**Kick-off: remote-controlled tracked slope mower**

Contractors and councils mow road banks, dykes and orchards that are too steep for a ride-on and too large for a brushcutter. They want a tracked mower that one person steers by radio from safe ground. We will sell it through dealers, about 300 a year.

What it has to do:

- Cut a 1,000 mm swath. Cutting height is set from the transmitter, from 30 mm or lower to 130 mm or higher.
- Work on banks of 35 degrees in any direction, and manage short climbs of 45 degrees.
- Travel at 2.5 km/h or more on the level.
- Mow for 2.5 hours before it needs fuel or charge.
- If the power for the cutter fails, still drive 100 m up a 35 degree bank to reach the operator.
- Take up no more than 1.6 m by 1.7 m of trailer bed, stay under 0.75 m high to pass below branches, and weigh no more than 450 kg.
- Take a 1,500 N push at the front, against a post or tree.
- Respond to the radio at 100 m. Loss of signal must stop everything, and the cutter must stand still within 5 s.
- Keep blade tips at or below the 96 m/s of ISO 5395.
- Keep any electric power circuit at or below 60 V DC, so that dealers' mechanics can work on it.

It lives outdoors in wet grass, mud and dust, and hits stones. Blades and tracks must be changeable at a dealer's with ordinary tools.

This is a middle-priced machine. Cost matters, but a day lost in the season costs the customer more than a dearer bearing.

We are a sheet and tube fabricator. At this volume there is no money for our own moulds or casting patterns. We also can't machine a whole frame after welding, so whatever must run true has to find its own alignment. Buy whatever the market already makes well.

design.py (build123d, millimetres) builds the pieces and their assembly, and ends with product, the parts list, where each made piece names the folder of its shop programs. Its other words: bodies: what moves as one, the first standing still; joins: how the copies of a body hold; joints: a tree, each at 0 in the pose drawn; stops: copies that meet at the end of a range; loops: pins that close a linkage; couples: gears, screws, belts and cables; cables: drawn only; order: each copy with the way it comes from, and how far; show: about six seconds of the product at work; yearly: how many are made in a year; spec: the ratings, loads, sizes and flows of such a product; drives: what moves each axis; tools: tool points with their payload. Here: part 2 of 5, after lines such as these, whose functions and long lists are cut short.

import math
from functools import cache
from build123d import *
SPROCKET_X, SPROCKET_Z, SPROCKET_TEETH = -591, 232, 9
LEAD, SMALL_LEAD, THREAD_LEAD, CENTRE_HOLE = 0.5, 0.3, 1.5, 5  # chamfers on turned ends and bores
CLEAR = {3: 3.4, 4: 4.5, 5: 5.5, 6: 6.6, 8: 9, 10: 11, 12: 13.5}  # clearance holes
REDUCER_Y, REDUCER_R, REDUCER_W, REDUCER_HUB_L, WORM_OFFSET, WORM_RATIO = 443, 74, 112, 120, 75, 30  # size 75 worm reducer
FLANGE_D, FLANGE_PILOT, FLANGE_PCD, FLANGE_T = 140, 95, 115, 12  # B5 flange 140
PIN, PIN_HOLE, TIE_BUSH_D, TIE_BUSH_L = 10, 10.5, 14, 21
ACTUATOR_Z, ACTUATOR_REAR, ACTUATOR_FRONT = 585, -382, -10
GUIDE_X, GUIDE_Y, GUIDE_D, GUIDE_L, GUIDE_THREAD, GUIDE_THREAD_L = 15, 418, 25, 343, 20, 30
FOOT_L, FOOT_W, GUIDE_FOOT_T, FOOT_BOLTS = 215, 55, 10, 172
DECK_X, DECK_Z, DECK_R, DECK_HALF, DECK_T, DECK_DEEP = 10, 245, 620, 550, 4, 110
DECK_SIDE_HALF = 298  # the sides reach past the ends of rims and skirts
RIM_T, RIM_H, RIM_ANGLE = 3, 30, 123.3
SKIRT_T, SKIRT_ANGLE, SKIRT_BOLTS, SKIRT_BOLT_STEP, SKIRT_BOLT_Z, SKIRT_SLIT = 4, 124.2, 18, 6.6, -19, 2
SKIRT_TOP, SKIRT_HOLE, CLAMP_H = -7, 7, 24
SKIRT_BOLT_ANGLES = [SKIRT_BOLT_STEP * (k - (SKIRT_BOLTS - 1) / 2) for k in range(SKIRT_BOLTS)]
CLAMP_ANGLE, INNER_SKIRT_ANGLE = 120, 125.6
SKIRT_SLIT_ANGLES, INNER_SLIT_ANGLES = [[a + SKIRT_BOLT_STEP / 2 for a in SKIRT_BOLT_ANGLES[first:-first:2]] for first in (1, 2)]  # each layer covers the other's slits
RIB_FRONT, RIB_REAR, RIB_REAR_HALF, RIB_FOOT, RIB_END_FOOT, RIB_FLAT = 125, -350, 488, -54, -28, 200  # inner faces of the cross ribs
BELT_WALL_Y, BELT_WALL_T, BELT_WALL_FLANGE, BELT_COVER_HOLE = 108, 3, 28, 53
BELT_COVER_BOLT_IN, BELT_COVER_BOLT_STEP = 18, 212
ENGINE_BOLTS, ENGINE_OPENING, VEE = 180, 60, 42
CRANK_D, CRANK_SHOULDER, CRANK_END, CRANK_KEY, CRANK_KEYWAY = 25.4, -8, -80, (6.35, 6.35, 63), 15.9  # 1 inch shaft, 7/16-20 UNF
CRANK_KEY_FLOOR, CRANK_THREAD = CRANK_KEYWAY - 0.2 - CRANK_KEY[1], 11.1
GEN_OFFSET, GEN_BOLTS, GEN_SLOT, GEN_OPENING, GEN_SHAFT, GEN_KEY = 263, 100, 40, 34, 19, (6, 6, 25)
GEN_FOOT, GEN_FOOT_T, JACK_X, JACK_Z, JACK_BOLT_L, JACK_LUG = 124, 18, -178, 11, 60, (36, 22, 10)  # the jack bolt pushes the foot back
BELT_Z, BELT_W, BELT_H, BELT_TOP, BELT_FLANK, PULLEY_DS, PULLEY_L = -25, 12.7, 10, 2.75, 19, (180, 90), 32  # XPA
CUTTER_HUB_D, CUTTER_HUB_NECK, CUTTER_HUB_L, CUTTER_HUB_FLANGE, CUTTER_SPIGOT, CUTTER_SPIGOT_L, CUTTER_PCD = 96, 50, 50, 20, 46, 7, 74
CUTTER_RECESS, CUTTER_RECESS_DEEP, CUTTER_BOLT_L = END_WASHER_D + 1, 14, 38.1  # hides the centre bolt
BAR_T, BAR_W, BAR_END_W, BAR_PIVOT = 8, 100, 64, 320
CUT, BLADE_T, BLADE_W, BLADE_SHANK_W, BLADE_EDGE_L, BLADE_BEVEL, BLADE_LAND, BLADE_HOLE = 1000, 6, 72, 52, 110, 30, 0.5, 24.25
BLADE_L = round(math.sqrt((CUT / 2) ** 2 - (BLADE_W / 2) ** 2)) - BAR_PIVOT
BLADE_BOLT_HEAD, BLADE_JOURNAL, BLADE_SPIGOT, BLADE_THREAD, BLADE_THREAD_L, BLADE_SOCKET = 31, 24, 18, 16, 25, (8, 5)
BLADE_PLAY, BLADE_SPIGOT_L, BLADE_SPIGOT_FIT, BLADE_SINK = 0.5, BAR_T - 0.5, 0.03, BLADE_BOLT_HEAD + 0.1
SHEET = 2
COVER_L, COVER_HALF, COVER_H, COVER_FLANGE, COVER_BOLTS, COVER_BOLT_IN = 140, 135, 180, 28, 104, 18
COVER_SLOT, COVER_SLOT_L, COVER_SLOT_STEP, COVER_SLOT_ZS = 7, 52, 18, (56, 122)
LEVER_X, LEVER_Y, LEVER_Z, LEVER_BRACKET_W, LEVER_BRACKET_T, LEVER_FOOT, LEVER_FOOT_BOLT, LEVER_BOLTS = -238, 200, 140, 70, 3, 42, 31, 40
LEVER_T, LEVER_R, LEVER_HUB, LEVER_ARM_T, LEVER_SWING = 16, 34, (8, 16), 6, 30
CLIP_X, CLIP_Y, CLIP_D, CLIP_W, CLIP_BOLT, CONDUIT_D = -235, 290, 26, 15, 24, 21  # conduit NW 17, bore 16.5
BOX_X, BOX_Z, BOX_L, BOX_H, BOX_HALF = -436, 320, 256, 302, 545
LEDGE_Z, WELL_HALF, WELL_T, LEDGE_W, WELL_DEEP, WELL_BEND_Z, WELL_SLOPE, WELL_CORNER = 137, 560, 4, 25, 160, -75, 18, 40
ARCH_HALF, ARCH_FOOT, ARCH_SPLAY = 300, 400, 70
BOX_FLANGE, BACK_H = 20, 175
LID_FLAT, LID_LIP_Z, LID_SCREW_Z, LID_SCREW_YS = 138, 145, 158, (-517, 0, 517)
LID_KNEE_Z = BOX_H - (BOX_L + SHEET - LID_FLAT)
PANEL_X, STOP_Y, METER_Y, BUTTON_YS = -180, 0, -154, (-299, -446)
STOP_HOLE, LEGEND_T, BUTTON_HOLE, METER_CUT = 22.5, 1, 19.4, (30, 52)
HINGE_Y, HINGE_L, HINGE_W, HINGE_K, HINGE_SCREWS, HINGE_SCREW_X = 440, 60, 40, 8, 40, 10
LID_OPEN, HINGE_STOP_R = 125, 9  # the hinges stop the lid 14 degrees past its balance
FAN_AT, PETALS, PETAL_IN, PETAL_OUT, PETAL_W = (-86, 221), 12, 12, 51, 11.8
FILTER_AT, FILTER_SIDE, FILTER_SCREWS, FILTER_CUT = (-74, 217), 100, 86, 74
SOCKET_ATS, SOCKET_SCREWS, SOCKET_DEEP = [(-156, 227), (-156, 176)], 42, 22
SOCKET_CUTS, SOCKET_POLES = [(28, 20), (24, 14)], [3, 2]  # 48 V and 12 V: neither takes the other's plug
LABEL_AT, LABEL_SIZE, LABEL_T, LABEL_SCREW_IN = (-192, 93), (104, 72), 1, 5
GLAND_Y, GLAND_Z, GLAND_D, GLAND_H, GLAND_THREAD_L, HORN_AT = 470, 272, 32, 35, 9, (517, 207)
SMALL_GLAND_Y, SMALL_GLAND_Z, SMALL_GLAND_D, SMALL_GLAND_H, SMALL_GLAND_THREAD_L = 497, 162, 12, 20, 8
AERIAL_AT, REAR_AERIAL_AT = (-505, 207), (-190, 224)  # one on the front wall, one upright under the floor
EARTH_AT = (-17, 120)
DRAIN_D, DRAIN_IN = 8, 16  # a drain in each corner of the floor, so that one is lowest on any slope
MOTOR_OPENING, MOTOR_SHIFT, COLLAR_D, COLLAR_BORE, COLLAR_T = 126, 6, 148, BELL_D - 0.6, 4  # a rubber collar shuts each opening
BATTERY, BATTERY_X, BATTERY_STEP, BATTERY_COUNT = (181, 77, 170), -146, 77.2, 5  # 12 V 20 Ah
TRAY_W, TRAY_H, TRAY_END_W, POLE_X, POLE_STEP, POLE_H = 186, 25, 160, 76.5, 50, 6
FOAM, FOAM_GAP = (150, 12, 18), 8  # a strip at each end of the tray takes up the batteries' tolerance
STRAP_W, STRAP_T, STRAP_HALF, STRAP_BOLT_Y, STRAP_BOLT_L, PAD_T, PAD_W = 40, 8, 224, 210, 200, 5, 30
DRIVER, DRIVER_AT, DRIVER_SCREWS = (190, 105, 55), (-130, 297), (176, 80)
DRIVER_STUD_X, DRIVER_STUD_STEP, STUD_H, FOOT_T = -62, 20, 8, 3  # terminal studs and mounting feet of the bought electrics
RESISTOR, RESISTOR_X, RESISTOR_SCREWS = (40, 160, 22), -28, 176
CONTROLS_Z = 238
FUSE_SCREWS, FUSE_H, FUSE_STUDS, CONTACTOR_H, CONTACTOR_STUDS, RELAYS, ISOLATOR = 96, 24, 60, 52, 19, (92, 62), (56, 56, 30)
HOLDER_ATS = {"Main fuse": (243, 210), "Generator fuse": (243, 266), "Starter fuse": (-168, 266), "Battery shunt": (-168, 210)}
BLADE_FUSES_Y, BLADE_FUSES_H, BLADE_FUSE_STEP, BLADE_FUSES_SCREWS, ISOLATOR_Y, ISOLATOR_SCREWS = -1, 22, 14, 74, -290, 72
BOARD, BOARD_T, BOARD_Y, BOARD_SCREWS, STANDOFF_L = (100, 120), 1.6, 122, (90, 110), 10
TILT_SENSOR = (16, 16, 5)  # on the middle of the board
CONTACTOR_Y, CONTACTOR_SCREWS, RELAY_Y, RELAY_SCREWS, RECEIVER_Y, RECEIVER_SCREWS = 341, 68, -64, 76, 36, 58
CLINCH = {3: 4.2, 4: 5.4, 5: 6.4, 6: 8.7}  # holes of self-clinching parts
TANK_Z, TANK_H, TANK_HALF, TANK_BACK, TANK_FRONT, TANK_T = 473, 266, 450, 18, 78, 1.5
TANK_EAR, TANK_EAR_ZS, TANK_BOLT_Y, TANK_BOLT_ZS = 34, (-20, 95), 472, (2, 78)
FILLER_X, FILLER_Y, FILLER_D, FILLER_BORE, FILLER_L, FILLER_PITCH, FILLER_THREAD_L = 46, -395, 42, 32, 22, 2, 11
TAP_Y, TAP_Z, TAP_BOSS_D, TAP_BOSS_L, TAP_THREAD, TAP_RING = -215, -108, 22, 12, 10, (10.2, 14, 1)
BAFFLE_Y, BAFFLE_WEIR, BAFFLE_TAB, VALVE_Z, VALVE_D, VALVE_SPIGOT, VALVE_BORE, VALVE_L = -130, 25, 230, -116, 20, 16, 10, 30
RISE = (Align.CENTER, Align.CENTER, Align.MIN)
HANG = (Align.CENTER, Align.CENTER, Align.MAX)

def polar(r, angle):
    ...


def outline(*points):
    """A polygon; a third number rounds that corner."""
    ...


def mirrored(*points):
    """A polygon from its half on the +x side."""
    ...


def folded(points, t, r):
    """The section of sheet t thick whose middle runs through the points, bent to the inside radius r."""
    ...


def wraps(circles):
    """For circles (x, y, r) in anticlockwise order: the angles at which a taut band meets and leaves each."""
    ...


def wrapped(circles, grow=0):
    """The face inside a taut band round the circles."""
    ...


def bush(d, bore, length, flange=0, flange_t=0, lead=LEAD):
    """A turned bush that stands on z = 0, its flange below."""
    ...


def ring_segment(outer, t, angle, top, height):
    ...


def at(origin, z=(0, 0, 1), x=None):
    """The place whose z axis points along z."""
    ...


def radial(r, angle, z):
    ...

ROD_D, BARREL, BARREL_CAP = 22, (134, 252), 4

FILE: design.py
@cache
def make_actuator_wiper():
    with BuildPart() as cap:
        with BuildSketch(Plane.YZ.offset(BARREL[1])):
            Circle(20.5)
            with Locations((0, -22)):
                RectangleRounded(25, 33, 2)
            Circle(ROD_D / 2 + 0.05, mode=Mode.SUBTRACT)
        extrude(amount=-BARREL_CAP)
    return cap.part


@cache
def make_actuator_rod():
    eye = ACTUATOR_FRONT - ACTUATOR_REAR
    with BuildPart() as rod:
        with Locations(at((eye + 14, 0, 0), (1, 0, 0))):
            Cylinder(ROD_D / 2, 240, align=HANG)
        chamfer(rod.edges().group_by(Axis.X)[-1], 1.5)
        with Locations(at((eye, 0, 0), (0, 1, 0))):
            Cylinder(PIN / 2 + 0.05, 2 * ROD_D, mode=Mode.SUBTRACT)
    return rod.part


# ---------------------------------------------------------------- deck and cutter

COVER_FOOT_Y = COVER_HALF - SHEET + COVER_BOLT_IN
COVER_BOLT_ATS = [(-GEN_OFFSET + a * COVER_BOLTS / 2, b * COVER_FOOT_Y) for a in (-1, 1) for b in (-1, 1)]
LEVER_BOLT_ATS = [(LEVER_X + a * LEVER_BOLTS / 2, LEVER_Y + LEVER_FOOT_BOLT) for a in (-1, 1)]
CLIP_BOLT_ATS = [(CLIP_X, s * (CLIP_Y + CLIP_BOLT)) for s in (-1, 1)]


@cache
def make_deck_top():
    with BuildPart() as top:
        with BuildSketch():
            Circle(DECK_R)
            Rectangle(2 * DECK_R + 2, 2 * DECK_HALF, mode=Mode.INTERSECT)
            Circle(ENGINE_OPENING / 2, mode=Mode.SUBTRACT)
            with GridLocations(ENGINE_BOLTS, ENGINE_BOLTS, 2, 2):
                Circle(CLEAR[10] / 2, mode=Mode.SUBTRACT)
            with Locations((GUIDE_X - DECK_X, 0)), GridLocations(FOOT_BOLTS, 2 * GUIDE_Y, 2, 2):
                Circle(CLEAR[10] / 2, mode=Mode.SUBTRACT)
            with Locations((-GEN_OFFSET, 0)):  # the generator slides to tighten its belt
                SlotCenterToCenter(GEN_SLOT, GEN_OPENING, mode=Mode.SUBTRACT)
                with GridLocations(GEN_BOLTS, GEN_BOLTS, 2, 2):
                    SlotCenterToCenter(GEN_SLOT, CLEAR[8], mode=Mode.SUBTRACT)
            with Locations(*COVER_BOLT_ATS, *LEVER_BOLT_ATS, *CLIP_BOLT_ATS):
                Circle(CLEAR[6] / 2, mode=Mode.SUBTRACT)
        extrude(amount=-DECK_T)
    return top.part


def skirt_layer(outer, t, angle, top, height, hole):
    with BuildPart() as layer:
        add(ring_segment(outer, t, angle, top, height))
        with Locations(*[radial(outer, a, SKIRT_BOLT_Z) for a in SKIRT_BOLT_ANGLES]):
            Cylinder(hole / 2, 4 * t, mode=Mode.SUBTRACT)
    return layer.part


@cache
def make_deck_rim():
    return skirt_layer(DECK_R, RIM_T, RIM_ANGLE, -DECK_T, RIM_H, CLEAR[6])


@cache
def make_skirt_clamp():
    return skirt_layer(DECK_R - RIM_T - 2 * SKIRT_T, RIM_T, CLAMP_ANGLE, SKIRT_TOP, CLAMP_H, SKIRT_HOLE)


def flaps(outer, angle, slits):
    with BuildPart() as skirt:
        add(skirt_layer(outer, SKIRT_T, angle, SKIRT_TOP, DECK_DEEP + SKIRT_TOP, SKIRT_HOLE))
        with Locations(*[radial(outer, a, -DECK_T - RIM_H) for a in slits]):
            Box(DECK_DEEP, SKIRT_SLIT, 4 * SKIRT_T, align=(Align.MAX, Align.CENTER, Align.CENTER), mode=Mode.SUBTRACT)
    return skirt.part


@cache
def make_rubber_skirt():
    return flaps(DECK_R - RIM_T, SKIRT_ANGLE, SKIRT_SLIT_ANGLES)


@cache
def make_inner_skirt():
    return flaps(DECK_R - RIM_T - SKIRT_T, INNER_SKIRT_ANGLE, INNER_SLIT_ANGLES)


@cache
def make_deck_side():
    with BuildPart() as side:
        extrude(mirrored((DECK_SIDE_HALF, -DECK_DEEP, 4), (DECK_SIDE_HALF, -DECK_T)), DECK_T / 2, both=True)
    return side.part


def cross_rib(half):
    with BuildPart() as rib:
        extrude(mirrored((RIB_FLAT, RIB_FOOT), (half, RIB_END_FOOT), (half, -DECK_T)), DECK_T)
    return rib.part


@cache
def make_front_rib():
    return cross_rib(DECK_HALF - DECK_T)


@cache
def make_rear_rib():
    return cross_rib(RIB_REAR_HALF)


RIB_MIDDLE, RIB_SPAN = (RIB_FRONT + RIB_REAR) / 2, RIB_FRONT - RIB_REAR
BELT_COVER_BOLT_ATS = [(RIB_MIDDLE + a * BELT_COVER_BOLT_STEP, b * (BELT_WALL_Y + BELT_COVER_BOLT_IN)) for a in (-1, 0, 1) for b in (-1, 1)]


@cache
def make_belt_wall():
    """Carries the engine to the cross ribs, and is one side of the belt's housing; its inner face lies on y = 0."""
    t = BELT_WALL_T
    with BuildPart() as wall:
        extrude(Plane.YZ * folded([(t / 2, -DECK_T), (t / 2, RIB_FOOT + t / 2), (BELT_WALL_FLANGE, RIB_FOOT + t / 2)], t, t), RIB_SPAN / 2, both=True)
        with Locations((0, BELT_COVER_BOLT_IN, RIB_FOOT + t)), GridLocations(BELT_COVER_BOLT_STEP, 0, 3, 1):
            Hole(CLINCH[6] / 2)
    return wall.part


@cache
def make_belt_cover():
    with BuildPart() as cover:
        with BuildSketch():
            with Locations((RIB_MIDDLE, 0)):
                RectangleRounded(RIB_SPAN + 2 * DECK_T, 2 * (BELT_WALL_Y + BELT_WALL_FLANGE), 6)
            Circle(BELT_COVER_HOLE / 2, mode=Mode.SUBTRACT)
            with Locations(*BELT_COVER_BOLT_ATS):
                Circle(CLEAR[6] / 2, mode=Mode.SUBTRACT)
        extrude(amount=-SHEET)
    return cover.part


@cache
def make_jack_lug():
    width, height, t = JACK_LUG
    with BuildPart() as lug:
        with BuildSketch():
            add(mirrored((width / 2, -JACK_Z), (width / 3, height - JACK_Z, 4)))
            Circle(8 / 2, mode=Mode.SUBTRACT)  # M8
        extrude(amount=t)
    return lug.part


@cache
def make_cutter_hub():
    with BuildPart() as hub:
        Cylinder(CUTTER_HUB_D / 2, CUTTER_HUB_FLANGE, align=RISE)
        Cylinder(CUTTER_HUB_NECK / 2, CUTTER_HUB_L, align=RISE)
        Cylinder(CUTTER_SPIGOT / 2, CUTTER_SPIGOT_L, align=HANG)
        with Locations(at((0, 0, -CUTTER_SPIGOT_L), (0, 0, -1))):
            CounterBoreHole(CRANK_D / 2, CUTTER_RECESS / 2, CUTTER_RECESS_DEEP)
        ends = hub.edges().filter_by(GeomType.CIRCLE).group_by(Axis.Z)
        chamfer(ends[0] + ends[-1], LEAD)
        Box(CRANK_KEYWAY, CRANK_KEY[0], 2 * CUTTER_HUB_L, align=(Align.MIN, Align.CENTER, Align.CENTER), mode=Mode.SUBTRACT)
        with PolarLocations(CUTTER_PCD / 2, 4, 45):
            Hole(10 / 2)  # M10
    return hub.part


@cache
def make_cutter_bar():
    with BuildPart() as bar:
        with BuildSketch():
            add(wrapped([(BAR_PIVOT, 0, BAR_END_W / 2), (0, 0.01, BAR_W / 2), (-BAR_PIVOT, 0, BAR_END_W / 2), (0, -0.01, BAR_W / 2)]))
            Circle(CUTTER_SPIGOT / 2 + 0.15, mode=Mode.SUBTRACT)
            with PolarLocations(CUTTER_PCD / 2, 4, 45):
                Circle(CLEAR[10] / 2, mode=Mode.SUBTRACT)
            with GridLocations(2 * BAR_PIVOT, 0, 2, 1):
                Circle(BLADE_SPIGOT / 2, mode=Mode.SUBTRACT)
        extrude(amount=-BAR_T)
    return bar.part


def blade_blank():
    start = BLADE_L - BLADE_EDGE_L
    half = [(0, BLADE_SHANK_W / 2), (start - 20, BLADE_SHANK_W / 2), (start, BLADE_W / 2), (BLADE_L, BLADE_W / 2)]
    with BuildPart() as blank:
        with BuildSketch():
            add(outline(*half, *[(x, -y) for x, y in reversed(half)]))
            Circle(BLADE_SHANK_W / 2)
            Circle(BLADE_HOLE / 2, mode=Mode.SUBTRACT)
        extrude(amount=BLADE_T)
    return blank.part


@cache
def make_blade():
    run = BLADE_T / math.tan(math.radians(BLADE_BEVEL))
    with BuildPart() as blade:
        add(blade_blank())
        Cone(BLADE_SINK / 2, BLADE_HOLE / 2, (BLADE_SINK - BLADE_HOLE) / 2, align=RISE, mode=Mode.SUBTRACT)
        # Only the leading edge cuts, since the blade goes on with its countersink down
        bevel = outline((-BLADE_W / 2, BLADE_LAND), (-BLADE_W / 2, BLADE_LAND + BLADE_T), (run - BLADE_W / 2, BLADE_LAND + BLADE_T))
        extrude(Plane.YZ * bevel, BLADE_L + 1, mode=Mode.SUBTRACT)
    return blade.part


@cache
def make_blade_bolt():
    """Its countersunk head lies flush in the blade, its shoulder is drawn against the bar, and its spigot takes the pull."""
    shoulder, (flats, deep) = BLADE_T + BLADE_PLAY, BLADE_SOCKET
    with BuildPart() as bolt:
        Cone(BLADE_BOLT_HEAD / 2, BLADE_JOURNAL / 2, (BLADE_BOLT_HEAD - BLADE_JOURNAL) / 2, align=RISE)
        Cylinder(BLADE_JOURNAL / 2, shoulder, align=RISE)
        Cylinder((BLADE_SPIGOT - BLADE_SPIGOT_FIT) / 2, shoulder + BLADE_SPIGOT_L, align=RISE)
        chamfer(bolt.edges().group_by(Axis.Z)[-1], LEAD)
        Cylinder(BLADE_THREAD / 2, shoulder + BLADE_SPIGOT_L + BLADE_THREAD_L, align=RISE)
        chamfer(bolt.edges().group_by(Axis.Z)[-1], THREAD_LEAD)
        with BuildSketch():
            RegularPolygon(flats / 2, 6, major_radius=False)
        extrude(amount=deep, mode=Mode.SUBTRACT)
        Cylinder(flats / 2, deep + 1, align=RISE, mode=Mode.SUBTRACT)
        with Locations((0, 0, deep + 1)):
            Cone(flats / 2, 0, flats / 2 * math.tan(math.radians(20)), align=RISE, mode=Mode.SUBTRACT)
    return bolt.part


@cache
def make_cover_leg():
    """The outer face of its upright lies on y = 0; the foot points to +y."""
    middle, top = -SHEET / 2, COVER_H - 1.5 * SHEET
    with BuildPart() as leg:
        extrude(Plane.YZ * folded([(COVER_FLANGE - SHEET, SHEET / 2), (middle, SHEET / 2), (middle, top), (-COVER_FLANGE, top)], SHEET, SHEET), COVER_L / 2, both=True)
        with BuildSketch(Plane.XZ):
            with Locations(*[(0, z) for z in COVER_SLOT_ZS]), GridLocations(COVER_SLOT_STEP, 0, 6, 1):
                SlotOverall(COVER_SLOT_L, COVER_SLOT, rotation=90)
        extrude(amount=2 * SHEET, both=True, mode=Mode.SUBTRACT)
        for y, d in ((COVER_BOLT_IN - SHEET, CLEAR[6]), (-COVER_BOLT_IN, CLINCH[6])):
            with Locations((0, y, COVER_H)), GridLocations(COVER_BOLTS, 0, 2, 1):
                Hole(d / 2)
    return leg.part


@cache
def make_cover_top():
    with BuildPart() as top:
        with BuildSketch():
            RectangleRounded(COVER_L, 2 * COVER_HALF, 4)
            with GridLocations(COVER_BOLTS, 2 * (COVER_HALF - COVER_BOLT_IN), 2, 2):
                Circle(CLEAR[6] / 2, mode=Mode.SUBTRACT)
        extrude(amount=SHEET)
    return top.part


@cache
def make_lever_bracket():
    t, half = LEVER_BRACKET_T, LEVER_BRACKET_W / 2
    with BuildPart() as bracket:
        extrude(Plane.YZ * folded([(LEVER_FOOT, t / 2), (0, t / 2), (0, LEVER_Z + 20)], t, t), half, both=True)
        extrude(Plane.XZ * mirrored((half, -1), (half, LEVER_Z + 20, 12)), LEVER_FOOT, both=True, mode=Mode.INTERSECT)
        with Locations(at((0, t, LEVER_Z), (0, 1, 0))):
            Hole(CLEAR[6] / 2)
        with Locations((0, LEVER_FOOT_BOLT, t)), GridLocations(LEVER_BOLTS, 0, 2, 1):
            Hole(CLEAR[6] / 2)
    return bracket.part


@cache
def make_hand_lever():
    with BuildPart() as lever:  # throttle or choke control with a friction disc, bought
        with BuildSketch(Plane.XY.offset((LEVER_T - LEVER_ARM_T) / 2)):
            Circle(LEVER_HUB[1])
            Rectangle(10, 75, align=(Align.CENTER, Align.MIN))
            Circle(LEVER_HUB[0] + 0.05, mode=Mode.SUBTRACT)
        extrude(amount=LEVER_ARM_T)
        with Locations((0, 76, LEVER_T / 2)):
            Box(18, 14, 14)
        fillet(lever.edges().group_by(Axis.Y)[-1], 5)
    return lever.part


@cache
def make_lever_housing():
    with BuildPart() as housing:
        Cylinder(LEVER_R, LEVER_T, align=RISE)
        chamfer(housing.edges().group_by(Axis.Z)[-1], 4)
        with BuildSketch(Plane.XY.offset(LEVER_T / 2)):
            Circle(LEVER_HUB[1] + 0.3)
            add(outline(*[polar(r, 90 + a * LEVER_SWING) + polar(5.05, 90 + a * (LEVER_SWING + 90)) for r, a in ((0, 1), (60, 1), (60, -1), (0, -1))]))
            Circle(LEVER_HUB[0], mode=Mode.SUBTRACT)
        extrude(amount=LEVER_ARM_T / 2 + 0.02, both=True, mode=Mode.SUBTRACT)
        Hole(CLEAR[6] / 2)
    return housing.part


@cache
def make_conduit_clip():
    with BuildPart() as clip:
        with BuildSketch(Plane.XZ):
            with Locations((0, CLIP_D / 2 + 0.5)):
                Circle(CLIP_D / 2)
            Rectangle(CLIP_BOLT + 8, SHEET, align=(Align.MIN, Align.MIN))
            with Locations((0, CLIP_D / 2 + 0.5)):
                Circle(CONDUIT_D / 2, mode=Mode.SUBTRACT)
        extrude(amount=CLIP_W / 2, both=True)
        with Locations((CLIP_BOLT, 0, SHEET)):
            Hole(CLEAR[6] / 2)
    return clip.part


# The V-twin is bought: z is its crankshaft, and its feet stand on z = 0.
SHROUD_LOW, SHROUD_WING, SHROUD_TOP, SHROUD_R, SCREEN_R = 233, 302, 343, 150, 106
STARTER_AT, OIL_FILTER_AT, DIPSTICK_AT, MUFFLER_AT = (-28, -160), (-19, 150), (-106, 158), (338, 62)
SHROUD_WINGS, SHROUD_ARC = [(92, 194), (152, 204), (228, 136)], 115
LIFTING_EYE_AT, PLUG_CAP_AT, SHROUD_SCREW_AT = (-85, -160, 218), (224, 140), (55, 241)
BOOT_AT, FUEL_FILTER_AT, FUEL_FILTER_L = (-62, -184, 120), (185, -254, 140), 72


def cylinder_plane(side, reach, z):
    return Plane(polar(reach, side * VEE) + Vector(0, 0, z), polar(1, side * VEE + 90), polar(1, side * VEE))


@cache
def make_engine_block():
    with BuildPart() as block:
        with BuildSketch():
            RectangleRounded(ENGINE_BOLTS + 44, ENGINE_BOLTS + 44, 22)
        extrude(amount=28)
        with BuildSketch(Plane.XY.offset(28)):
            with Locations((-8, 0)):
                RectangleRounded(240, 236, 50)
        extrude(amount=SHROUD_LOW - 28)
        with BuildSketch(Plane.XY.offset(120)):  # ribs on the crankcase
            with Locations((-125, 0)), GridLocations(0, 14, 1, 9):
                Rectangle(20, 5)
            with Locations((-78, -108)), GridLocations(11, 0, 4, 1):
                Rectangle(5, 34)
        extrude(amount=SHROUD_LOW - 130)
        for side in (-1, 1):
            with BuildSketch(cylinder_plane(side, 60, 150)):  # barrel and head
                RectangleRounded(116, 150, 20)
            extrude(amount=190)
            with BuildSketch(cylinder_plane(side, 250, 158)):  # valve cover
                RectangleRounded(112, 104, 12)
            extrude(amount=8)
            with BuildSketch(cylinder_plane(side, 258, 158)):
                RectangleRounded(98, 92, 12)
            extrude(amount=42, taper=7)
            with Locations(cylinder_plane(side, 258, 158)), GridLocations(102, 70, 2, 2):
                Cylinder(5, 6, align=RISE)
            with Locations(cylinder_plane(side, 280, 202)), GridLocations(16, 0, 4, 1):
                Box(5, 5, 26)
            with Locations(cylinder_plane(side, 280, 158)), GridLocations(92, 13, 2, 6):
                Box(5, 4, 26)
        with Locations((190, 0, 195)):  # carburettor
            Box(130, 70, 60)
        with Locations((OIL_FILTER_AT[0] - 62, 120, 150)):  # charging regulator
            Box(44, 40, 60)
            with Locations((0, 22)), GridLocations(7, 0, 6, 1):
                Box(2.5, 8, 56)
        Cylinder(17.55, SHROUD_LOW, align=RISE, mode=Mode.SUBTRACT)
        with Locations(at((0, 0, 0), (0, 0, -1))), GridLocations(ENGINE_BOLTS, ENGINE_BOLTS, 2, 2):
            Hole(10 / 2, 26)
    return block.part


@cache
def make_engine_baffles():
    with BuildPart() as baffles:
        for side in (-1, 1):
            with BuildSketch(cylinder_plane(side, 95, (SHROUD_LOW + 40) / 2)):
                RectangleRounded(150, SHROUD_LOW - 40, 14)
            extrude(amount=140)
        with Locations((222, 0, 128)):  # control plate between the heads
            Box(4, 220, 40)
        add(make_engine_block(), mode=Mode.SUBTRACT)
        Cylinder(130, SHROUD_LOW, align=RISE, mode=Mode.SUBTRACT)
    return baffles.part


def shroud_outline(r, corners):
    start = polar(r, SHROUD_ARC)
    with BuildSketch() as shape:
        with BuildLine():
            ThreePointArc(start, (-r, 0), (start.X, -start.Y))
            Polyline((start.X, -start.Y), *[(x, -y) for x, y in corners], *reversed(corners), start)
        make_face()
    return shape.sketch


@cache
def make_engine_shroud():
    with BuildPart() as shroud:
        loft([Plane.XY.offset(SHROUD_LOW) * shroud_outline(SHROUD_R, SHROUD_WINGS), Plane.XY.offset(SHROUD_WING) * shroud_outline(SHROUD_R - 1, SHROUD_WINGS),
              Plane.XY.offset(SHROUD_TOP - 2) * shroud_outline(SHROUD_R - 16, [(70, 122), (186, 164), (226, 132)])], ruled=True)
        with Locations((0, 0, SHROUD_LOW)):
            Cylinder(SHROUD_R + 1, SHROUD_TOP - SHROUD_LOW, align=RISE)
        fillet(shroud.edges().group_by(Axis.Z)[-1], 1.5)
        with Locations((*STARTER_AT, SHROUD_LOW)):  # hood of the starter's pinion
            Cylinder(42, 36, align=RISE)
        with Locations((*STARTER_AT, SHROUD_LOW + 36)):
            Cone(42, 16, 16, align=RISE)
        with BuildSketch(Plane.XY.offset(SHROUD_TOP - 2)):
            for side in (-1, 1):
                for k in range(3):
                    with Locations(Pos(162 - 20 * k, side * (98 + 10 * k)) * Rot(0, 0, side * VEE)):
                        SlotOverall(56 - 9 * k, 4)
        extrude(amount=-2, mode=Mode.SUBTRACT)
        with Locations((0, 0, SHROUD_LOW)):
            Cylinder(SCREEN_R, SHROUD_TOP, align=RISE, mode=Mode.SUBTRACT)
        add(make_air_cleaner(), mode=Mode.SUBTRACT)
    return shroud.part


@cache
def make_air_cleaner():
    def plan(grow):
        half = [(180 - grow, 84, 8), (222, 126 + grow, 8), (240, 112 + grow, 8), (302 + grow, 110 + grow, 34), (326 + grow, 48, 50)]
        return outline(*half, *[(x, -y, r) for x, y, r in reversed(half)])
    with BuildPart() as cleaner:
        extrude(Plane.XY.offset(SHROUD_LOW - 2) * plan(0), 86)
        extrude(Plane.XY.offset(SHROUD_LOW + 84) * plan(4), SHROUD_TOP + 4 - SHROUD_LOW - 84)
        chamfer(cleaner.edges().group_by(Axis.Z)[-1], 5)
        with BuildSketch(Plane.XY.offset(SHROUD_TOP + 4)):
            with Locations((262, 0)):
                RectangleRounded(92, 108, 12)
        extrude(amount=-1.5, mode=Mode.SUBTRACT)
        with Locations((268, 0, SHROUD_TOP + 4)), GridLocations(0, 162, 1, 2):  # knobs of its lid
            Cylinder(16, 6, align=RISE)
            Box(28, 6, 14, align=RISE)
        add(make_engine_block(), mode=Mode.SUBTRACT)
        add(make_engine_baffles(), mode=Mode.SUBTRACT)
    return cleaner.part


@cache
def make_engine_ring():
    with BuildPart() as ring:
        revolve(Plane.XZ * outline((SCREEN_R, SHROUD_TOP), (SCREEN_R + 20, SHROUD_TOP), (SCREEN_R + 18, SHROUD_TOP + 9, 4), (SCREEN_R, SHROUD_TOP + 9, 3)), Axis.Z)
    return ring.part


@cache
def make_engine_screen():
    with BuildPart() as screen:
        with BuildSketch(Plane.XY.offset(SHROUD_TOP + 3)):
            for r in range(SCREEN_R, 30, -9):
                Circle(r)
                Circle(r - 3.5, mode=Mode.SUBTRACT)
            with PolarLocations(62, 12, 15):
                Rectangle(84, 3.5)
            Circle(25)
            with PolarLocations(75, 4, 30):
                Rectangle(26, 28)
        extrude(amount=5)
        with Locations((0, 0, SHROUD_TOP + 8)), PolarLocations(75, 4, 30):
            Cylinder(6, 2, align=RISE)
    return screen.part


@cache
def make_crankshaft():
    with BuildPart() as shaft:
        with Locations((0, 0, CRANK_SHOULDER)):
            Cylinder(17.5, SHROUD_TOP - 20, align=RISE)
            Cylinder(CRANK_D / 2, CRANK_SHOULDER - CRANK_END, align=HANG)
        chamfer(shaft.edges().group_by(Axis.Z)[0], 1)
        with Locations((0, 0, SHROUD_LOW + 0.3)):  # flywheel and its fan
            Cylinder(SCREEN_R - 4, 50, align=RISE)
            with PolarLocations(78, 12):
                Box(44, 3, 90, rotation=(0, 0, 25), align=RISE)
        with BuildSketch(Plane.YZ.offset(CRANK_KEY_FLOOR)):
            with Locations((0, (CRANK_SHOULDER + CRANK_END) / 2)):
                SlotOverall(CRANK_KEY[2], CRANK_KEY[0], rotation=90)
        extrude(amount=CRANK_KEY[1], mode=Mode.SUBTRACT)
        with Locations((0, 0, CRANK_END)):
            Cylinder(CRANK_THREAD / 2, 35, align=RISE, mode=Mode.SUBTRACT)
    return shaft.part


def on_engine(shape):
    """What is left of a fitting where it meets the engine."""
    with BuildPart() as fitting:
        add(shape)
        add([make_engine_block(), make_engine_baffles(), make_engine_shroud()], mode=Mode.SUBTRACT)
    return fitting.part


@cache
def make_engine_starter():
    with BuildPart() as starter:
        with Locations((*STARTER_AT, SHROUD_LOW)):
            Cylinder(37, 160, align=HANG)
            Cylinder(40, 32, align=HANG)
    return on_engine(starter.part)


@cache
def make_starter_boot():
    with BuildPart() as boot:
        with Locations(BOOT_AT):
            Sphere(11)
        add(make_engine_starter(), mode=Mode.SUBTRACT)
    return boot.part


@cache
def make_oil_filter():
    with BuildPart() as can:
        with Locations(at((OIL_FILTER_AT[0], 118, OIL_FILTER_AT[1]), (0, 1, 0))):
            Cylinder(36, 58, align=RISE)
        fillet(can.edges().group_by(Axis.Y)[-1], 8)
    return on_engine(can.part)


@cache
def make_oil_filler():
    with BuildPart() as tube:
        with Locations(Pos(*DIPSTICK_AT, 286) * Rot(-12, 0, 0)):
            Cylinder(11, 230, align=HANG)
    return on_engine(tube.part)


@cache
def make_oil_cap():
    with BuildPart() as cap:
        with BuildSketch(Plane(Pos(*DIPSTICK_AT, 286) * Rot(-12, 0, 0))):
            Circle(20)
            with PolarLocations(21.5, 12):
                Circle(3, mode=Mode.SUBTRACT)
        extrude(amount=15)
    return cap.part


@cache
def make_fuel_pump():
    with BuildPart() as pump:
        with Locations(cylinder_plane(-1, 258, 275)):
            Cylinder(28, 38, align=RISE)
            Box(16, 78, 24, align=RISE)
        with Locations(cylinder_plane(-1, 282, 268)):  # hose unions
            Cylinder(5, 84, rotation=(0, 90, 0))
        with Locations(cylinder_plane(-1, 296, 275)), GridLocations(8, 0, 5, 1):
            Box(3, 34, 4, mode=Mode.SUBTRACT)
    return on_engine(pump.part)


@cache
def make_lifting_bracket():
    with BuildPart() as bracket:
        with BuildSketch(cylinder_plane(-1, 250, 0)):
            add(mirrored((59, 180), (59, 250), (24, 336), (20, 340)))
            add(mirrored((55, 180), (55, 249), (20, 334)), mode=Mode.SUBTRACT)
        extrude(amount=24)
        add(make_air_cleaner(), mode=Mode.SUBTRACT)
        add(make_fuel_pump(), mode=Mode.SUBTRACT)
    return on_engine(bracket.part)


@cache
def make_lifting_lug():
    with BuildPart() as lug:
        with BuildSketch(Plane.XY.offset(222).rotated((0, 0, VEE))):
            add(outline((250, -62), (294, -62, 8), (294, -32, 8), (266, -26, 6), (266, 48, 4), (250, 48)))
            with Locations((279, -47)):
                Circle(7, mode=Mode.SUBTRACT)
        extrude(amount=3)
    return on_engine(lug.part)


@cache
def make_lifting_eye():
    with BuildPart() as eye:
        with BuildSketch(Plane(LIFTING_EYE_AT, (1, 0, 0), (0, -1, 0))):
            Circle(15)
            Rectangle(24, 16, align=(Align.MIN, Align.CENTER))
            Circle(9, mode=Mode.SUBTRACT)
        extrude(amount=4)
        add(make_engine_starter(), mode=Mode.SUBTRACT)
    return eye.part


def plug_plane(side):
    """On the outer face of a cylinder's baffle."""
    out = polar(1, side * (VEE + 90))
    return Plane(polar(PLUG_CAP_AT[0], side * VEE) + out * 75 + Vector(0, 0, PLUG_CAP_AT[1]), (0, 0, 1), out)


@cache
def make_plug_cap():
    with BuildPart() as cap:
        Cylinder(11, 26, align=RISE)
        fillet(cap.edges().group_by(Axis.Z)[-1], 5)
        with Locations(at((0, 0, 15), (1, 0, 0))):
            Cone(9, 6, 36, align=RISE)
    return cap.part


def shroud_plane(side):
    """On the shroud's flank, a little behind its wing."""
    along = (Vector(SHROUD_WINGS[0]) - polar(SHROUD_R, SHROUD_ARC)).normalized()
    spot = Vector(SHROUD_WINGS[0]) - along * SHROUD_SCREW_AT[0]
    return Plane((spot.X, side * spot.Y, SHROUD_SCREW_AT[1]), (0, 0, 1), (-along.Y, side * along.X, 0))


@cache
def make_shroud_screw():
    with BuildPart() as screw:
        Cylinder(7, 1.5, align=RISE)
        add(hexagon(10, 6))
    return screw.part


@cache
def make_governor_stop():
    with BuildPart() as stop:  # the sealed screw that ends the travel of the engine's speed lever
        with Locations((224, 40, 118)):
            Box(14, 6, 14, align=(Align.MIN, Align.CENTER, Align.CENTER))
        with Locations(at((232, 26, 118), (0, 1, 0))):
            Cylinder(2.5, 30, align=RISE)
            Cylinder(5.5, 11, align=RISE)
    return stop.part

@cache
def make_muffler():
    with BuildPart() as muffler:
        with Locations(at((MUFFLER_AT[0], 0, MUFFLER_AT[1]), (0, 1, 0))):
            Cylinder(50, 310)
            Cylinder(18, 331)
        for side in (-1, 1):
            with BuildLine() as pipe:
                FilletPolyline((MUFFLER_AT[0], side * 120, 45), (190, side * 150, 45), (190, side * 150, 90), radius=30)
            with BuildSketch(Plane(pipe.wire() @ 0, z_dir=pipe.wire() % 0)):
                Circle(14)
            sweep(path=pipe.wire())
    return on_engine(muffler.part)


@cache
def make_muffler_guard():
    def hood(r):
        with BuildSketch() as shape:
            Circle(r)
            Rectangle(2 * r, 52, align=(Align.CENTER, Align.MAX))
            with Locations((0, -52)):
                Rectangle(2 * r, r, align=(Align.CENTER, Align.MAX), mode=Mode.SUBTRACT)
        return shape.sketch
    across = Plane((MUFFLER_AT[0], 0, MUFFLER_AT[1]), (1, 0, 0), (0, -1, 0))
    with BuildPart() as guard:
        extrude(across * hood(68), 167, both=True)
        extrude(across * hood(66.5), 165.5, both=True, mode=Mode.SUBTRACT)
        with BuildSketch(across):
            with PolarLocations(42, 9, 0, 180, endpoint=True):
                Rectangle(36, 5)
            with Locations((0, -28)), GridLocations(76, 12, 2, 3):
                Rectangle(36, 5)
        extrude(amount=170, both=True, mode=Mode.SUBTRACT)
        with Locations((MUFFLER_AT[0], 0, MUFFLER_AT[1] + 22)), GridLocations(84, 13, 2, 24):
            Box(52, 6, 60, align=RISE, mode=Mode.SUBTRACT)
        with Locations((MUFFLER_AT[0] - 66, 0, 10)), GridLocations(0, 266, 1, 2):  # the pipes come in here
            Box(20, 44, 54, align=RISE, mode=Mode.SUBTRACT)
    return guard.part


@cache
def make_fuel_filter():
    with BuildPart() as fuel_filter:
        with Locations(FUEL_FILTER_AT):
            Cylinder(14, 38)
            chamfer(fuel_filter.edges().filter_by(GeomType.CIRCLE), 4)
            Cylinder(4.5, FUEL_FILTER_L)
            with Locations((0, 0, 11)):
                Cylinder(16, 6)
    return fuel_filter.part


@cache
def make_fuel_hose():
    union, top = cylinder_plane(-1, 282, 268), Vector(FUEL_FILTER_AT) + Vector(0, 0, FUEL_FILTER_L / 2)
    with BuildPart() as hose:
        with BuildLine() as path:
            Spline(top, union.origin - union.x_dir * 42, tangents=[(0, 0, 1), union.x_dir], tangent_scalars=[1.6, 1.3])
        with BuildSketch(Plane(top)):
            Circle(5.5)
        sweep(path=path.wire())
    return hose.part


@cache
def make_generator_case():
    with BuildPart() as case:  # 48 V permanent-magnet generator with its regulator, bought
        with BuildSketch():
            RectangleRounded(GEN_FOOT, GEN_FOOT, 12)
        extrude(amount=GEN_FOOT_T)
        with BuildSketch():
            Circle(60)
            with PolarLocations(60, 24):
                Rectangle(8, 7, mode=Mode.SUBTRACT)
        extrude(amount=140)
        with Locations((0, 0, 140)):
            Box(70, 90, 22, align=RISE)
        Cylinder(12.05, 134, align=RISE, mode=Mode.SUBTRACT)
        with Locations((0, 0, 72)):
            Cylinder(38, 96, mode=Mode.SUBTRACT)
        with GridLocations(GEN_BOLTS, GEN_BOLTS, 2, 2):
            Cylinder(CLEAR[8] / 2, GEN_FOOT_T, align=RISE, mode=Mode.SUBTRACT)
            Cylinder(6, 2, align=RISE, mode=Mode.SUBTRACT)
    return case.part


GEN_KEY_FLOOR = GEN_SHAFT / 2 - 3.5


@cache
def make_generator_rotor():
    with BuildPart() as rotor:
        with Locations((0, 0, CRANK_SHOULDER)):
            Cylinder(12, 140, align=RISE)
            Cylinder(GEN_SHAFT / 2, PULLEY_L - 0.5, align=HANG)
        with Locations((0, 0, 72)):
            Cylinder(37.5, 95.6)
        with BuildSketch(Plane.YZ.offset(GEN_KEY_FLOOR)):
            with Locations((0, CRANK_SHOULDER - PULLEY_L / 2)):
                SlotOverall(GEN_KEY[2], GEN_KEY[0], rotation=90)
        extrude(amount=GEN_KEY[1], mode=Mode.SUBTRACT)
        with Locations((0, 0, CRANK_SHOULDER - PULLEY_L)):
            Cylinder(10 / 2, 26, align=RISE, mode=Mode.SUBTRACT)
    return rotor.part


def belt_section(r, deep):
    narrow = BELT_W / 2 - deep * math.tan(math.radians(BELT_FLANK))
    return outline((r + BELT_TOP, BELT_W / 2), (r + BELT_TOP - deep, narrow), (r + BELT_TOP - deep, -narrow), (r + BELT_TOP, -BELT_W / 2))


@cache
def make_pulley(d, bore, keyway, key_w):
    with BuildPart() as pulley:  # SPA profile; the groove's middle lies on z = 0
        Cylinder(d / 2 + BELT_TOP, 20)
        with Locations((0, 0, CRANK_SHOULDER - BELT_Z)):
            Cylinder(bore, PULLEY_L, align=HANG)
        revolve(Plane.XZ * belt_section(d / 2, BELT_H + 3.75), Axis.Z, mode=Mode.SUBTRACT)
        Hole(bore / 2)
        Box(keyway, key_w, 2 * PULLEY_L, align=(Align.MIN, Align.CENTER, Align.CENTER), mode=Mode.SUBTRACT)
    return pulley.part


@cache
def make_v_belt():
    pulleys = [(0, 0, PULLEY_DS[0] / 2), (-GEN_OFFSET, 0, PULLEY_DS[1] / 2)]
    with BuildPart() as belt:
        for (x, _, r), (on, off), (_, way) in zip(pulleys, wraps(pulleys), wraps(pulleys)):
            revolve(Pos(x, 0) * Rot(0, 0, on) * (Plane.XZ * belt_section(r, BELT_H)), Axis((x, 0, 0), (0, 0, 1)), off - on)
            span = math.sqrt(GEN_OFFSET ** 2 - (pulleys[0][2] - pulleys[1][2]) ** 2)
            extrude(Pos(x, 0) * Rot(0, 0, off) * (Plane.XZ * belt_section(r, BELT_H)), span, dir=polar(1, way + 90))
    return belt.part


# ---------------------------------------------------------------- box, tank and electrics

WELL_IN = WELL_HALF - WELL_T
AXLE_IN_BOX = (SPROCKET_X - BOX_X, SPROCKET_Z - BOX_Z)
WELL_KICK = (WELL_DEEP + WELL_BEND_Z) * math.tan(math.radians(WELL_SLOPE))
STRAP_BOLT_ATS = [(BATTERY_X, s * STRAP_BOLT_Y) for s in (-1, 1)]
DRIVER_SCREW_ATS = [(DRIVER_AT[0] + a * DRIVER_SCREWS[0] / 2, s * DRIVER_AT[1] + b * DRIVER_SCREWS[1] / 2) for s in (-1, 1) for a in (-1, 1) for b in (-1, 1)]
RESISTOR_SCREW_ATS = [(RESISTOR_X, s * RESISTOR_SCREWS / 2) for s in (-1, 1)]
HOLDER_SCREW_ATS = [(y + s * FUSE_SCREWS / 2, z) for y, z in HOLDER_ATS.values() for s in (-1, 1)]
CONTROL_SCREW_ATS = ([(y + s * step / 2, CONTROLS_Z) for y, step in ((CONTACTOR_Y, CONTACTOR_SCREWS), (RELAY_Y, RELAY_SCREWS)) for s in (-1, 1)]
                     + [(y, CONTROLS_Z + s * step / 2) for y, step in ((RECEIVER_Y, RECEIVER_SCREWS), (BLADE_FUSES_Y, BLADE_FUSES_SCREWS), (ISOLATOR_Y, ISOLATOR_SCREWS))
                        for s in (-1, 1)])
STANDOFF_ATS = [(BOARD_Y + b * BOARD_SCREWS[1] / 2, CONTROLS_Z + a * BOARD_SCREWS[0] / 2) for a in (-1, 1) for b in (-1, 1)]
MOTOR_X = AXLE_IN_BOX[0] + WORM_OFFSET
HINGE_SCREW_ATS = [(HINGE_SCREW_X - BOX_FLANGE - 1, s * HINGE_Y + a * HINGE_SCREWS / 2) for s in (-1, 1) for a in (-1, 1)]
TANK_BOLT_ATS = [(s * TANK_BOLT_Y, TANK_Z - BOX_Z + z) for s in (-1, 1) for z in TANK_BOLT_ZS]


@cache
def make_box_front():
    """Floor, front wall and hinge flange in one."""
    wall, top = -SHEET / 2, BOX_H - SHEET / 2
    with BuildPart() as front:
        extrude(Plane.XZ * folded([(SHEET - BOX_L, SHEET / 2), (wall, SHEET / 2), (wall, top), (-BOX_FLANGE, top)], SHEET, SHEET), WELL_IN, both=True)
        extrude(Plane.YZ * mirrored((WELL_IN, -1), (WELL_IN, LEDGE_Z), (BOX_HALF, LEDGE_Z), (BOX_HALF, BOX_H + 1)), BOX_L, both=True, mode=Mode.INTERSECT)
        with BuildSketch(Plane.YZ):
            with Locations((0, GLAND_Z)), GridLocations(2 * GLAND_Y, 0, 2, 1):
                Circle(GLAND_D / 2 + 0.25)
            with Locations(*TANK_BOLT_ATS):
                Circle(CLINCH[6] / 2)
            with Locations(HORN_AT, AERIAL_AT):
                Circle(CLEAR[6] / 2)
            with Locations((0, SMALL_GLAND_Z)), GridLocations(2 * SMALL_GLAND_Y, 0, 2, 1):
                Circle(SMALL_GLAND_D / 2 + 0.25)
            for d, spots in ((3, STANDOFF_ATS), (4, CONTROL_SCREW_ATS), (5, HOLDER_SCREW_ATS)):  # behind the tank
                with Locations(*spots):
                    Circle(CLINCH[d] / 2)
        extrude(amount=-SHEET, mode=Mode.SUBTRACT)
        with BuildSketch():
            with Locations((MOTOR_X, 0)), GridLocations(0, 2 * REDUCER_Y - MOTOR_SHIFT, 1, 2):
                SlotCenterToCenter(MOTOR_SHIFT, MOTOR_OPENING, rotation=90)
            with Locations(*STRAP_BOLT_ATS):
                Circle(CLEAR[8] / 2)
            with Locations(REAR_AERIAL_AT):
                Circle(CLEAR[6] / 2)
            with Locations(*DRIVER_SCREW_ATS, *RESISTOR_SCREW_ATS):
                Circle(CLINCH[5] / 2)
            with Locations((-BOX_L / 2, 0)), GridLocations(BOX_L - 2 * DRAIN_IN, 2 * (WELL_IN - DRAIN_IN), 2, 2):
                Circle(DRAIN_D / 2)
        extrude(amount=SHEET, mode=Mode.SUBTRACT)
        with Locations(*[(x, y, BOX_H) for x, y in HINGE_SCREW_ATS]):
            Cylinder(CLINCH[4] / 2, SHEET, align=HANG, mode=Mode.SUBTRACT)
    return front.part


@cache
def make_box_back():
    wall = SHEET / 2 - BOX_L
    with BuildPart() as back:
        extrude(Plane.XZ * folded([(wall + WELL_KICK, -WELL_DEEP), (wall, WELL_BEND_Z), (wall, BACK_H)], SHEET, SHEET), WELL_HALF, both=True)
        with BuildSketch(Plane.YZ):
            add(mirrored((ARCH_HALF, -2, 40), (ARCH_FOOT, WELL_BEND_Z + 12, 20), (ARCH_FOOT, -WELL_DEEP - 5)))
            with Locations((0, LEDGE_Z)), GridLocations(2 * BOX_HALF + BOX_FLANGE, 0, 2, 1):
                Rectangle(BOX_FLANGE, BOX_H, align=(Align.CENTER, Align.MIN))
            with Locations(*[(y, LID_SCREW_Z) for y in LID_SCREW_YS]):
                Circle(CLINCH[6] / 2)
        extrude(amount=-2 * BOX_L, mode=Mode.SUBTRACT)
        with BuildSketch(Plane((wall, 0, WELL_BEND_Z), (0, 1, 0), Vector(1, 0, 0).rotate(Axis.Y, -WELL_SLOPE))):
            add(mirrored((ARCH_FOOT, -8), (ARCH_FOOT + ARCH_SPLAY, -100)))
        extrude(amount=SHEET, both=True, mode=Mode.SUBTRACT)
    return back.part


LABEL_SCREW_ATS = [(LABEL_AT[0] + a * (LABEL_SIZE[0] / 2 - LABEL_SCREW_IN), LABEL_AT[1] + b * (LABEL_SIZE[1] / 2 - LABEL_SCREW_IN)) for a in (-1, 1) for b in (-1, 1)]


def lower_side(s):
    """The wall that carries a gearmotor, with its ledge; its front edge is welded across the upright, which takes the torque. Its outer face lies on y = 0."""
    wall, top, rear = -s * WELL_T / 2, LEDGE_Z - WELL_T / 2, SHEET - BOX_L
    with BuildPart() as side:
        extrude(Plane.YZ * folded([(wall, -WELL_DEEP), (wall, top), (-s * LEDGE_W, top)], WELL_T, WELL_T), -BOX_L)
        with BuildSketch(Plane.XZ):
            add(outline((rear, LEDGE_Z + 1), (rear, WELL_BEND_Z + 0.2, 4), (rear + WELL_KICK + 0.1, -WELL_DEEP), (-WELL_CORNER, -WELL_DEEP, 10),
                        (0, WELL_CORNER - WELL_DEEP, 10), (0, LEDGE_Z - 3 * WELL_T), (-SHEET, LEDGE_Z - 2.5 * WELL_T), (-SHEET, LEDGE_Z + 1)))
            with Locations(AXLE_IN_BOX):
                Circle(FLANGE_PILOT / 2 + 0.25, mode=Mode.SUBTRACT)
                with PolarLocations(FLANGE_PCD / 2, 4, 45):
                    Circle(CLEAR[8] / 2, mode=Mode.SUBTRACT)
            if s < 0:
                with Locations(*LABEL_SCREW_ATS):
                    Circle(3 / 2, mode=Mode.SUBTRACT)  # M3
            else:
                with Locations(EARTH_AT):
                    Circle(CLEAR[6] / 2, mode=Mode.SUBTRACT)
        extrude(amount=2 * LEDGE_W, both=True, mode=Mode.INTERSECT)
    return side.part


@cache
def make_lower_side_right():
    return lower_side(-1)


@cache
def make_lower_side_left():
    return lower_side(1)


def gable():
    """The outline under the lid."""
    top, rear = BOX_H - SHEET, SHEET - BOX_L
    return outline((-SHEET, LEDGE_Z), (-SHEET, top, 3), (1.5 - LID_FLAT, top, 4), (rear, LID_KNEE_Z + 0.5, 4), (rear, LEDGE_Z))


@cache
def make_fan_side():
    with BuildPart() as side:
        with BuildSketch():
            add(gable())
            with Locations(FAN_AT):
                with PolarLocations(0, PETALS):
                    add(wrapped([(PETAL_IN, 0, 2), (PETAL_OUT, 0, PETAL_W / 2)]), mode=Mode.SUBTRACT)
                Circle(5.5, mode=Mode.SUBTRACT)
                with GridLocations(FAN_P, FAN_P, 2, 2):
                    Circle(CLEAR[4] / 2, mode=Mode.SUBTRACT)
        extrude(amount=SHEET / 2, both=True)
    return side.part


FILTER_SCREW_ATS = [(FILTER_AT[0] + a * FILTER_SCREWS / 2, FILTER_AT[1] + b * FILTER_SCREWS / 2) for a in (-1, 1) for b in (-1, 1)]
SOCKET_SCREW_ATS = [(x + a * SOCKET_SCREWS / 2, z) for x, z in SOCKET_ATS for a in (-1, 1)]


@cache
def make_filter_side():
    with BuildPart() as side:
        with BuildSketch():
            add(gable())
            with Locations(FILTER_AT):
                RectangleRounded(FILTER_CUT, FILTER_CUT, 12, mode=Mode.SUBTRACT)
            for spot, cut in zip(SOCKET_ATS, SOCKET_CUTS):
                with Locations(spot):
                    RectangleRounded(*cut, 2, mode=Mode.SUBTRACT)
            with Locations(*FILTER_SCREW_ATS, *SOCKET_SCREW_ATS):
                Circle(CLINCH[4] / 2, mode=Mode.SUBTRACT)
        extrude(amount=SHEET / 2, both=True)
    return side.part


def on_panel(y, lift=0):
    """A place on the lid's slope."""
    return at((PANEL_X, y, BOX_H + PANEL_X + LID_FLAT), (-1, 0, 1), (1, 0, 1)) * Pos(0, 0, lift)


@cache
def make_lid():
    top, lip, inset = BOX_H - SHEET / 2, -BOX_L - SHEET / 2, SHEET / 2 * math.tan(math.radians(22.5))
    with BuildPart() as lid:
        extrude(Plane.XZ * folded([(-BOX_FLANGE - 2, top), (inset - LID_FLAT, top), (lip, LID_KNEE_Z - inset), (lip, LID_LIP_Z)], SHEET, SHEET), BOX_HALF, both=True)
        with Locations(on_panel(STOP_Y)):
            Cylinder(STOP_HOLE / 2, 3 * SHEET, mode=Mode.SUBTRACT)
        with Locations(on_panel(METER_Y)):
            Box(*METER_CUT, 3 * SHEET, mode=Mode.SUBTRACT)
        with Locations(*[on_panel(y) for y in BUTTON_YS]):
            Cylinder(BUTTON_HOLE / 2, 3 * SHEET, mode=Mode.SUBTRACT)
        with Locations(*[at((lip, y, LID_SCREW_Z), (1, 0, 0)) for y in LID_SCREW_YS]):
            Cylinder(7 / 2, 2 * SHEET, mode=Mode.SUBTRACT)
    return lid.part


@cache
def make_rating_plate():
    with BuildPart() as plate:
        with BuildSketch():
            RectangleRounded(*LABEL_SIZE, 3)
            with GridLocations(LABEL_SIZE[0] - 2 * LABEL_SCREW_IN, LABEL_SIZE[1] - 2 * LABEL_SCREW_IN, 2, 2):
                Circle(CLEAR[3] / 2, mode=Mode.SUBTRACT)
        extrude(amount=LABEL_T)
    return plate.part


BATTERY_ROW = (BATTERY_COUNT - 1) * BATTERY_STEP + BATTERY[1]
TRAY_HALF = BATTERY_ROW / 2 + FOAM_GAP


@cache
def make_battery_tray():
    with BuildPart() as tray:
        for plane, inside, half in ((Plane.XZ, TRAY_W / 2, BATTERY_ROW / 2), (Plane.YZ, TRAY_HALF, TRAY_END_W / 2)):
            wall = inside + SHEET / 2
            extrude(plane * folded([(-wall, TRAY_H), (-wall, SHEET / 2), (wall, SHEET / 2), (wall, TRAY_H)], SHEET, SHEET), half, both=True)
    return tray.part


@cache
def make_battery_foam():
    with BuildPart() as foam:
        Box(*FOAM, align=(Align.CENTER, Align.MAX, Align.MAX))
    return foam.part


@cache
def make_battery_strap():
    """Two long bolts draw it down on the batteries, whatever their height."""
    with BuildPart() as strap:
        with BuildSketch():
            RectangleRounded(STRAP_W, 2 * STRAP_HALF, 8)
            with GridLocations(0, 2 * STRAP_BOLT_Y, 1, 2):
                Circle(CLEAR[8] / 2, mode=Mode.SUBTRACT)
        extrude(amount=STRAP_T)
    return strap.part


@cache
def make_battery_pad():
    with BuildPart() as pad:
        Box(PAD_W, BATTERY_ROW - 10, PAD_T + 1, align=HANG)
    return pad.part


@cache
def make_control_board():
    with BuildPart() as board:
        with BuildSketch():
            Rectangle(*BOARD)
            with GridLocations(*BOARD_SCREWS, 2, 2):
                Circle(3.2 / 2, mode=Mode.SUBTRACT)
        extrude(amount=BOARD_T)
    return board.part


@cache
def make_tilt_sensor():
    with BuildPart() as sensor:
        Box(*TILT_SENSOR, align=RISE)
    return sensor.part


@cache
def make_tank_shell():
    front, half = TANK_FRONT - TANK_T / 2, (TANK_H - TANK_T) / 2
    with BuildPart() as shell:
        extrude(Plane.XZ * folded([(TANK_BACK + TANK_T, half), (front, half), (front, -half), (TANK_BACK + TANK_T, -half)], TANK_T, TANK_T), TANK_HALF, both=True)
        with Locations((FILLER_X, FILLER_Y, TANK_H / 2)):
            Cylinder(FILLER_BORE / 2, TANK_T, align=HANG, mode=Mode.SUBTRACT)
        with Locations(at((TANK_FRONT, TAP_Y, TAP_Z), (1, 0, 0))):
            Cylinder(CLEAR[TAP_THREAD] / 2, TANK_T, align=HANG, mode=Mode.SUBTRACT)
    return shell.part


@cache
def make_tank_back():
    with BuildPart() as back:
        Box(2 * TANK_HALF, TANK_H, TANK_T, align=RISE)
        with Locations((BAFFLE_Y, -BAFFLE_WEIR / 2)):  # the baffle is welded tight through this slot
            Box(TANK_T + 0.2, BAFFLE_TAB + 0.4, TANK_T, align=RISE, mode=Mode.SUBTRACT)
    return back.part


@cache
def make_tank_baffle():
    """Parts off a sump round the tap. Petrol flows in by the check valve and can leave only over the weir, so that a side slope doesn't drain it."""
    back, front, half = TANK_BACK + TANK_T, TANK_FRONT - TANK_T, TANK_H / 2 - TANK_T
    with BuildPart() as baffle:
        with BuildSketch():
            add(outline((back, -half), (front, -half, TANK_T), (front, half - BAFFLE_WEIR), (back, half - BAFFLE_WEIR)))
            with Locations((TANK_BACK, -BAFFLE_WEIR / 2)):
                Rectangle(2 * TANK_T, BAFFLE_TAB, align=(Align.MIN, Align.CENTER))
            with Locations(((back + front) / 2, VALVE_Z)):
                Circle(VALVE_SPIGOT / 2 + 0.1, mode=Mode.SUBTRACT)
        extrude(amount=TANK_T / 2, both=True)
    return baffle.part


@cache
def make_check_valve():
    with BuildPart() as valve:  # its flap is not drawn
        Cylinder(VALVE_D / 2, VALVE_L, align=RISE)
        Cylinder(VALVE_SPIGOT / 2, 4, align=HANG)
        Hole(VALVE_BORE / 2)
    return valve.part


def tank_end(s):
    """Closes the tank and runs on to an ear on the box; its inner face lies on y = 0."""
    wall, half = s * TANK_T / 2, TANK_H / 2
    with BuildPart() as end:
        extrude(folded([(TANK_FRONT, wall), (TANK_T / 2, wall), (TANK_T / 2, s * TANK_EAR)], TANK_T, TANK_T), half, both=True)
        extrude(Plane.XZ * outline((TANK_FRONT, half, 2 * TANK_T), (TANK_BACK, half), (TANK_BACK, TANK_EAR_ZS[1], 3), (-1, TANK_EAR_ZS[1]), (-1, TANK_EAR_ZS[0]),
                                   (TANK_BACK, TANK_EAR_ZS[0], 3), (TANK_BACK, -half), (TANK_FRONT, -half, 2 * TANK_T)), TANK_EAR, both=True, mode=Mode.INTERSECT)
        with Locations(*[at((0, s * (TANK_BOLT_Y - TANK_HALF), z), (1, 0, 0)) for z in TANK_BOLT_ZS]):
            Cylinder(7 / 2, 4 * TANK_T, mode=Mode.SUBTRACT)
    return end.part


@cache
def make_tank_end_right():
    return tank_end(-1)


@cache
def make_tank_end_left():
    return tank_end(1)


@cache
def make_filler_neck():
    with BuildPart() as neck:  # M42 x 2 at the top
        Cylinder(FILLER_D / 2, FILLER_L, align=RISE)
        chamfer(neck.edges().group_by(Axis.Z)[-1], THREAD_LEAD)
        Hole(FILLER_BORE / 2)
    return neck.part


@cache
def make_tap_boss():
    return bush(TAP_BOSS_D, TAP_THREAD, TAP_BOSS_L)  # M10


@cache
def make_fuel_cap():
    with BuildPart() as cap:
        Cylinder(25, 8, align=HANG)
        Cylinder(32, 7, align=RISE)
        fillet(cap.edges().group_by(Axis.Z)[-1], 4)
        Cylinder(FILLER_D / 2, 8, align=HANG, mode=Mode.SUBTRACT)
        Cylinder(9, 13, align=HANG)  # roll-over valve
    return cap.part


@cache
def make_fuel_tap():
    with BuildPart() as tap:
        Cylinder(TAP_THREAD / 2, TAP_BOSS_L, align=HANG)
        with BuildSketch():
            RegularPolygon(8, 6, major_radius=False)
        extrude(amount=18)
        with Locations(at((0, 0, 10), (-1, 0, 0))):
            Cylinder(3.5, 24, align=RISE)
        with Locations((0, 6, 20)):
            Box(5, 24, 4)
        with Locations((0, 0, 12)):
            Cylinder(2.5, 12 + TAP_BOSS_L, align=HANG, mode=Mode.SUBTRACT)
        with Locations(at((0, 0, 9.5), (-1, 0, 0))):
            Cylinder(2.2, 24, align=RISE, mode=Mode.SUBTRACT)
    return tap.part


@cache
def make_hinge_leaf(side):
    """A leaf of a 60 x 40 butt hinge that lies open on z = 0; the leaf at +x has the pin and the screw holes."""
    knuckle = HINGE_L / 5
    with BuildPart() as leaf:
        with BuildSketch():
            with Locations((side * (HINGE_W + HINGE_K + 0.6) / 4, 0)):
                RectangleRounded((HINGE_W - HINGE_K - 0.6) / 2, HINGE_L, 2)
        extrude(amount=SHEET)
        with GridLocations(0, 2 * knuckle, 1, 3 if side > 0 else 2):
            with Locations(at((0, 0, HINGE_K / 2), (0, 1, 0))):
                Cylinder(HINGE_K / 2, knuckle - 0.2)
            with Locations((side * 3.5, 0, 0)):
                Box(7, knuckle - 0.2, SHEET, align=RISE)
        with Locations(at((0, 0, HINGE_K / 2), (0, 1, 0))):
            Cylinder(2 if side > 0 else 2.03, HINGE_L - 0.2, mode=Mode.ADD if side > 0 else Mode.SUBTRACT)
        if side > 0:
            with BuildSketch(Plane.XZ.offset(0.1 - knuckle / 2)):  # the other leaf opens against this lug
                face = [Vector(0, HINGE_K / 2) + polar(r, 180 - LID_OPEN) + polar(HINGE_K / 2 - SHEET, 270 - LID_OPEN) for r in (2.5, HINGE_STOP_R)]
                add(outline(*face, (HINGE_STOP_R - 2, HINGE_STOP_R + 1), (HINGE_STOP_R, 1), (3, 1)))
            extrude(amount=knuckle - 0.2)
            with Locations((HINGE_SCREW_X, 0, SHEET)), GridLocations(0, HINGE_SCREWS, 1, 2):
                Hole(CLEAR[4] / 2)
    return leaf.part


@cache
def make_battery():
    with BuildPart() as battery:
        with BuildSketch():
            RectangleRounded(*BATTERY[:2], 4)
        extrude(amount=BATTERY[2])
        with Locations((POLE_X, 0, BATTERY[2])), GridLocations(0, POLE_STEP, 1, 2):
            Cylinder(7, POLE_H, align=RISE)
    return battery.part


def footed(foot, screws, d, body):
    """A case on a foot with screw holes."""
    with BuildPart() as case:
        with BuildSketch():
            RectangleRounded(*foot, 4)
        extrude(amount=FOOT_T)
        with BuildSketch():
            RectangleRounded(*body[:2], 4)
        extrude(amount=body[2])
        with Locations(*[(x, y, FOOT_T) for x, y in screws]):
            Hole(CLEAR[d] / 2)
    return case.part


@cache
def make_motor_driver():
    with BuildPart() as driver:
        add(footed(DRIVER[:2], [(a * DRIVER_SCREWS[0] / 2, b * DRIVER_SCREWS[1] / 2) for a in (-1, 1) for b in (-1, 1)], 5, (DRIVER[0] - 32, *DRIVER[1:])))
        with Locations((15, 0, DRIVER[2])), GridLocations(0, 10, 1, 9):  # fins
            Box(110, 6, 12, align=HANG, mode=Mode.SUBTRACT)
        with Locations((DRIVER_STUD_X, 0, DRIVER[2])), GridLocations(0, DRIVER_STUD_STEP, 1, 5):
            Cylinder(5, STUD_H, align=RISE)
    return driver.part


@cache
def make_fuse_holder():
    with BuildPart() as holder:
        add(footed((26, FUSE_SCREWS + 14), [(0, a * FUSE_SCREWS / 2) for a in (-1, 1)], 5, (26, FUSE_SCREWS - 18, FUSE_H)))
        with Locations((0, 0, FUSE_H)), GridLocations(0, FUSE_STUDS, 1, 2):
            Cylinder(5, STUD_H, align=RISE)
    return holder.part
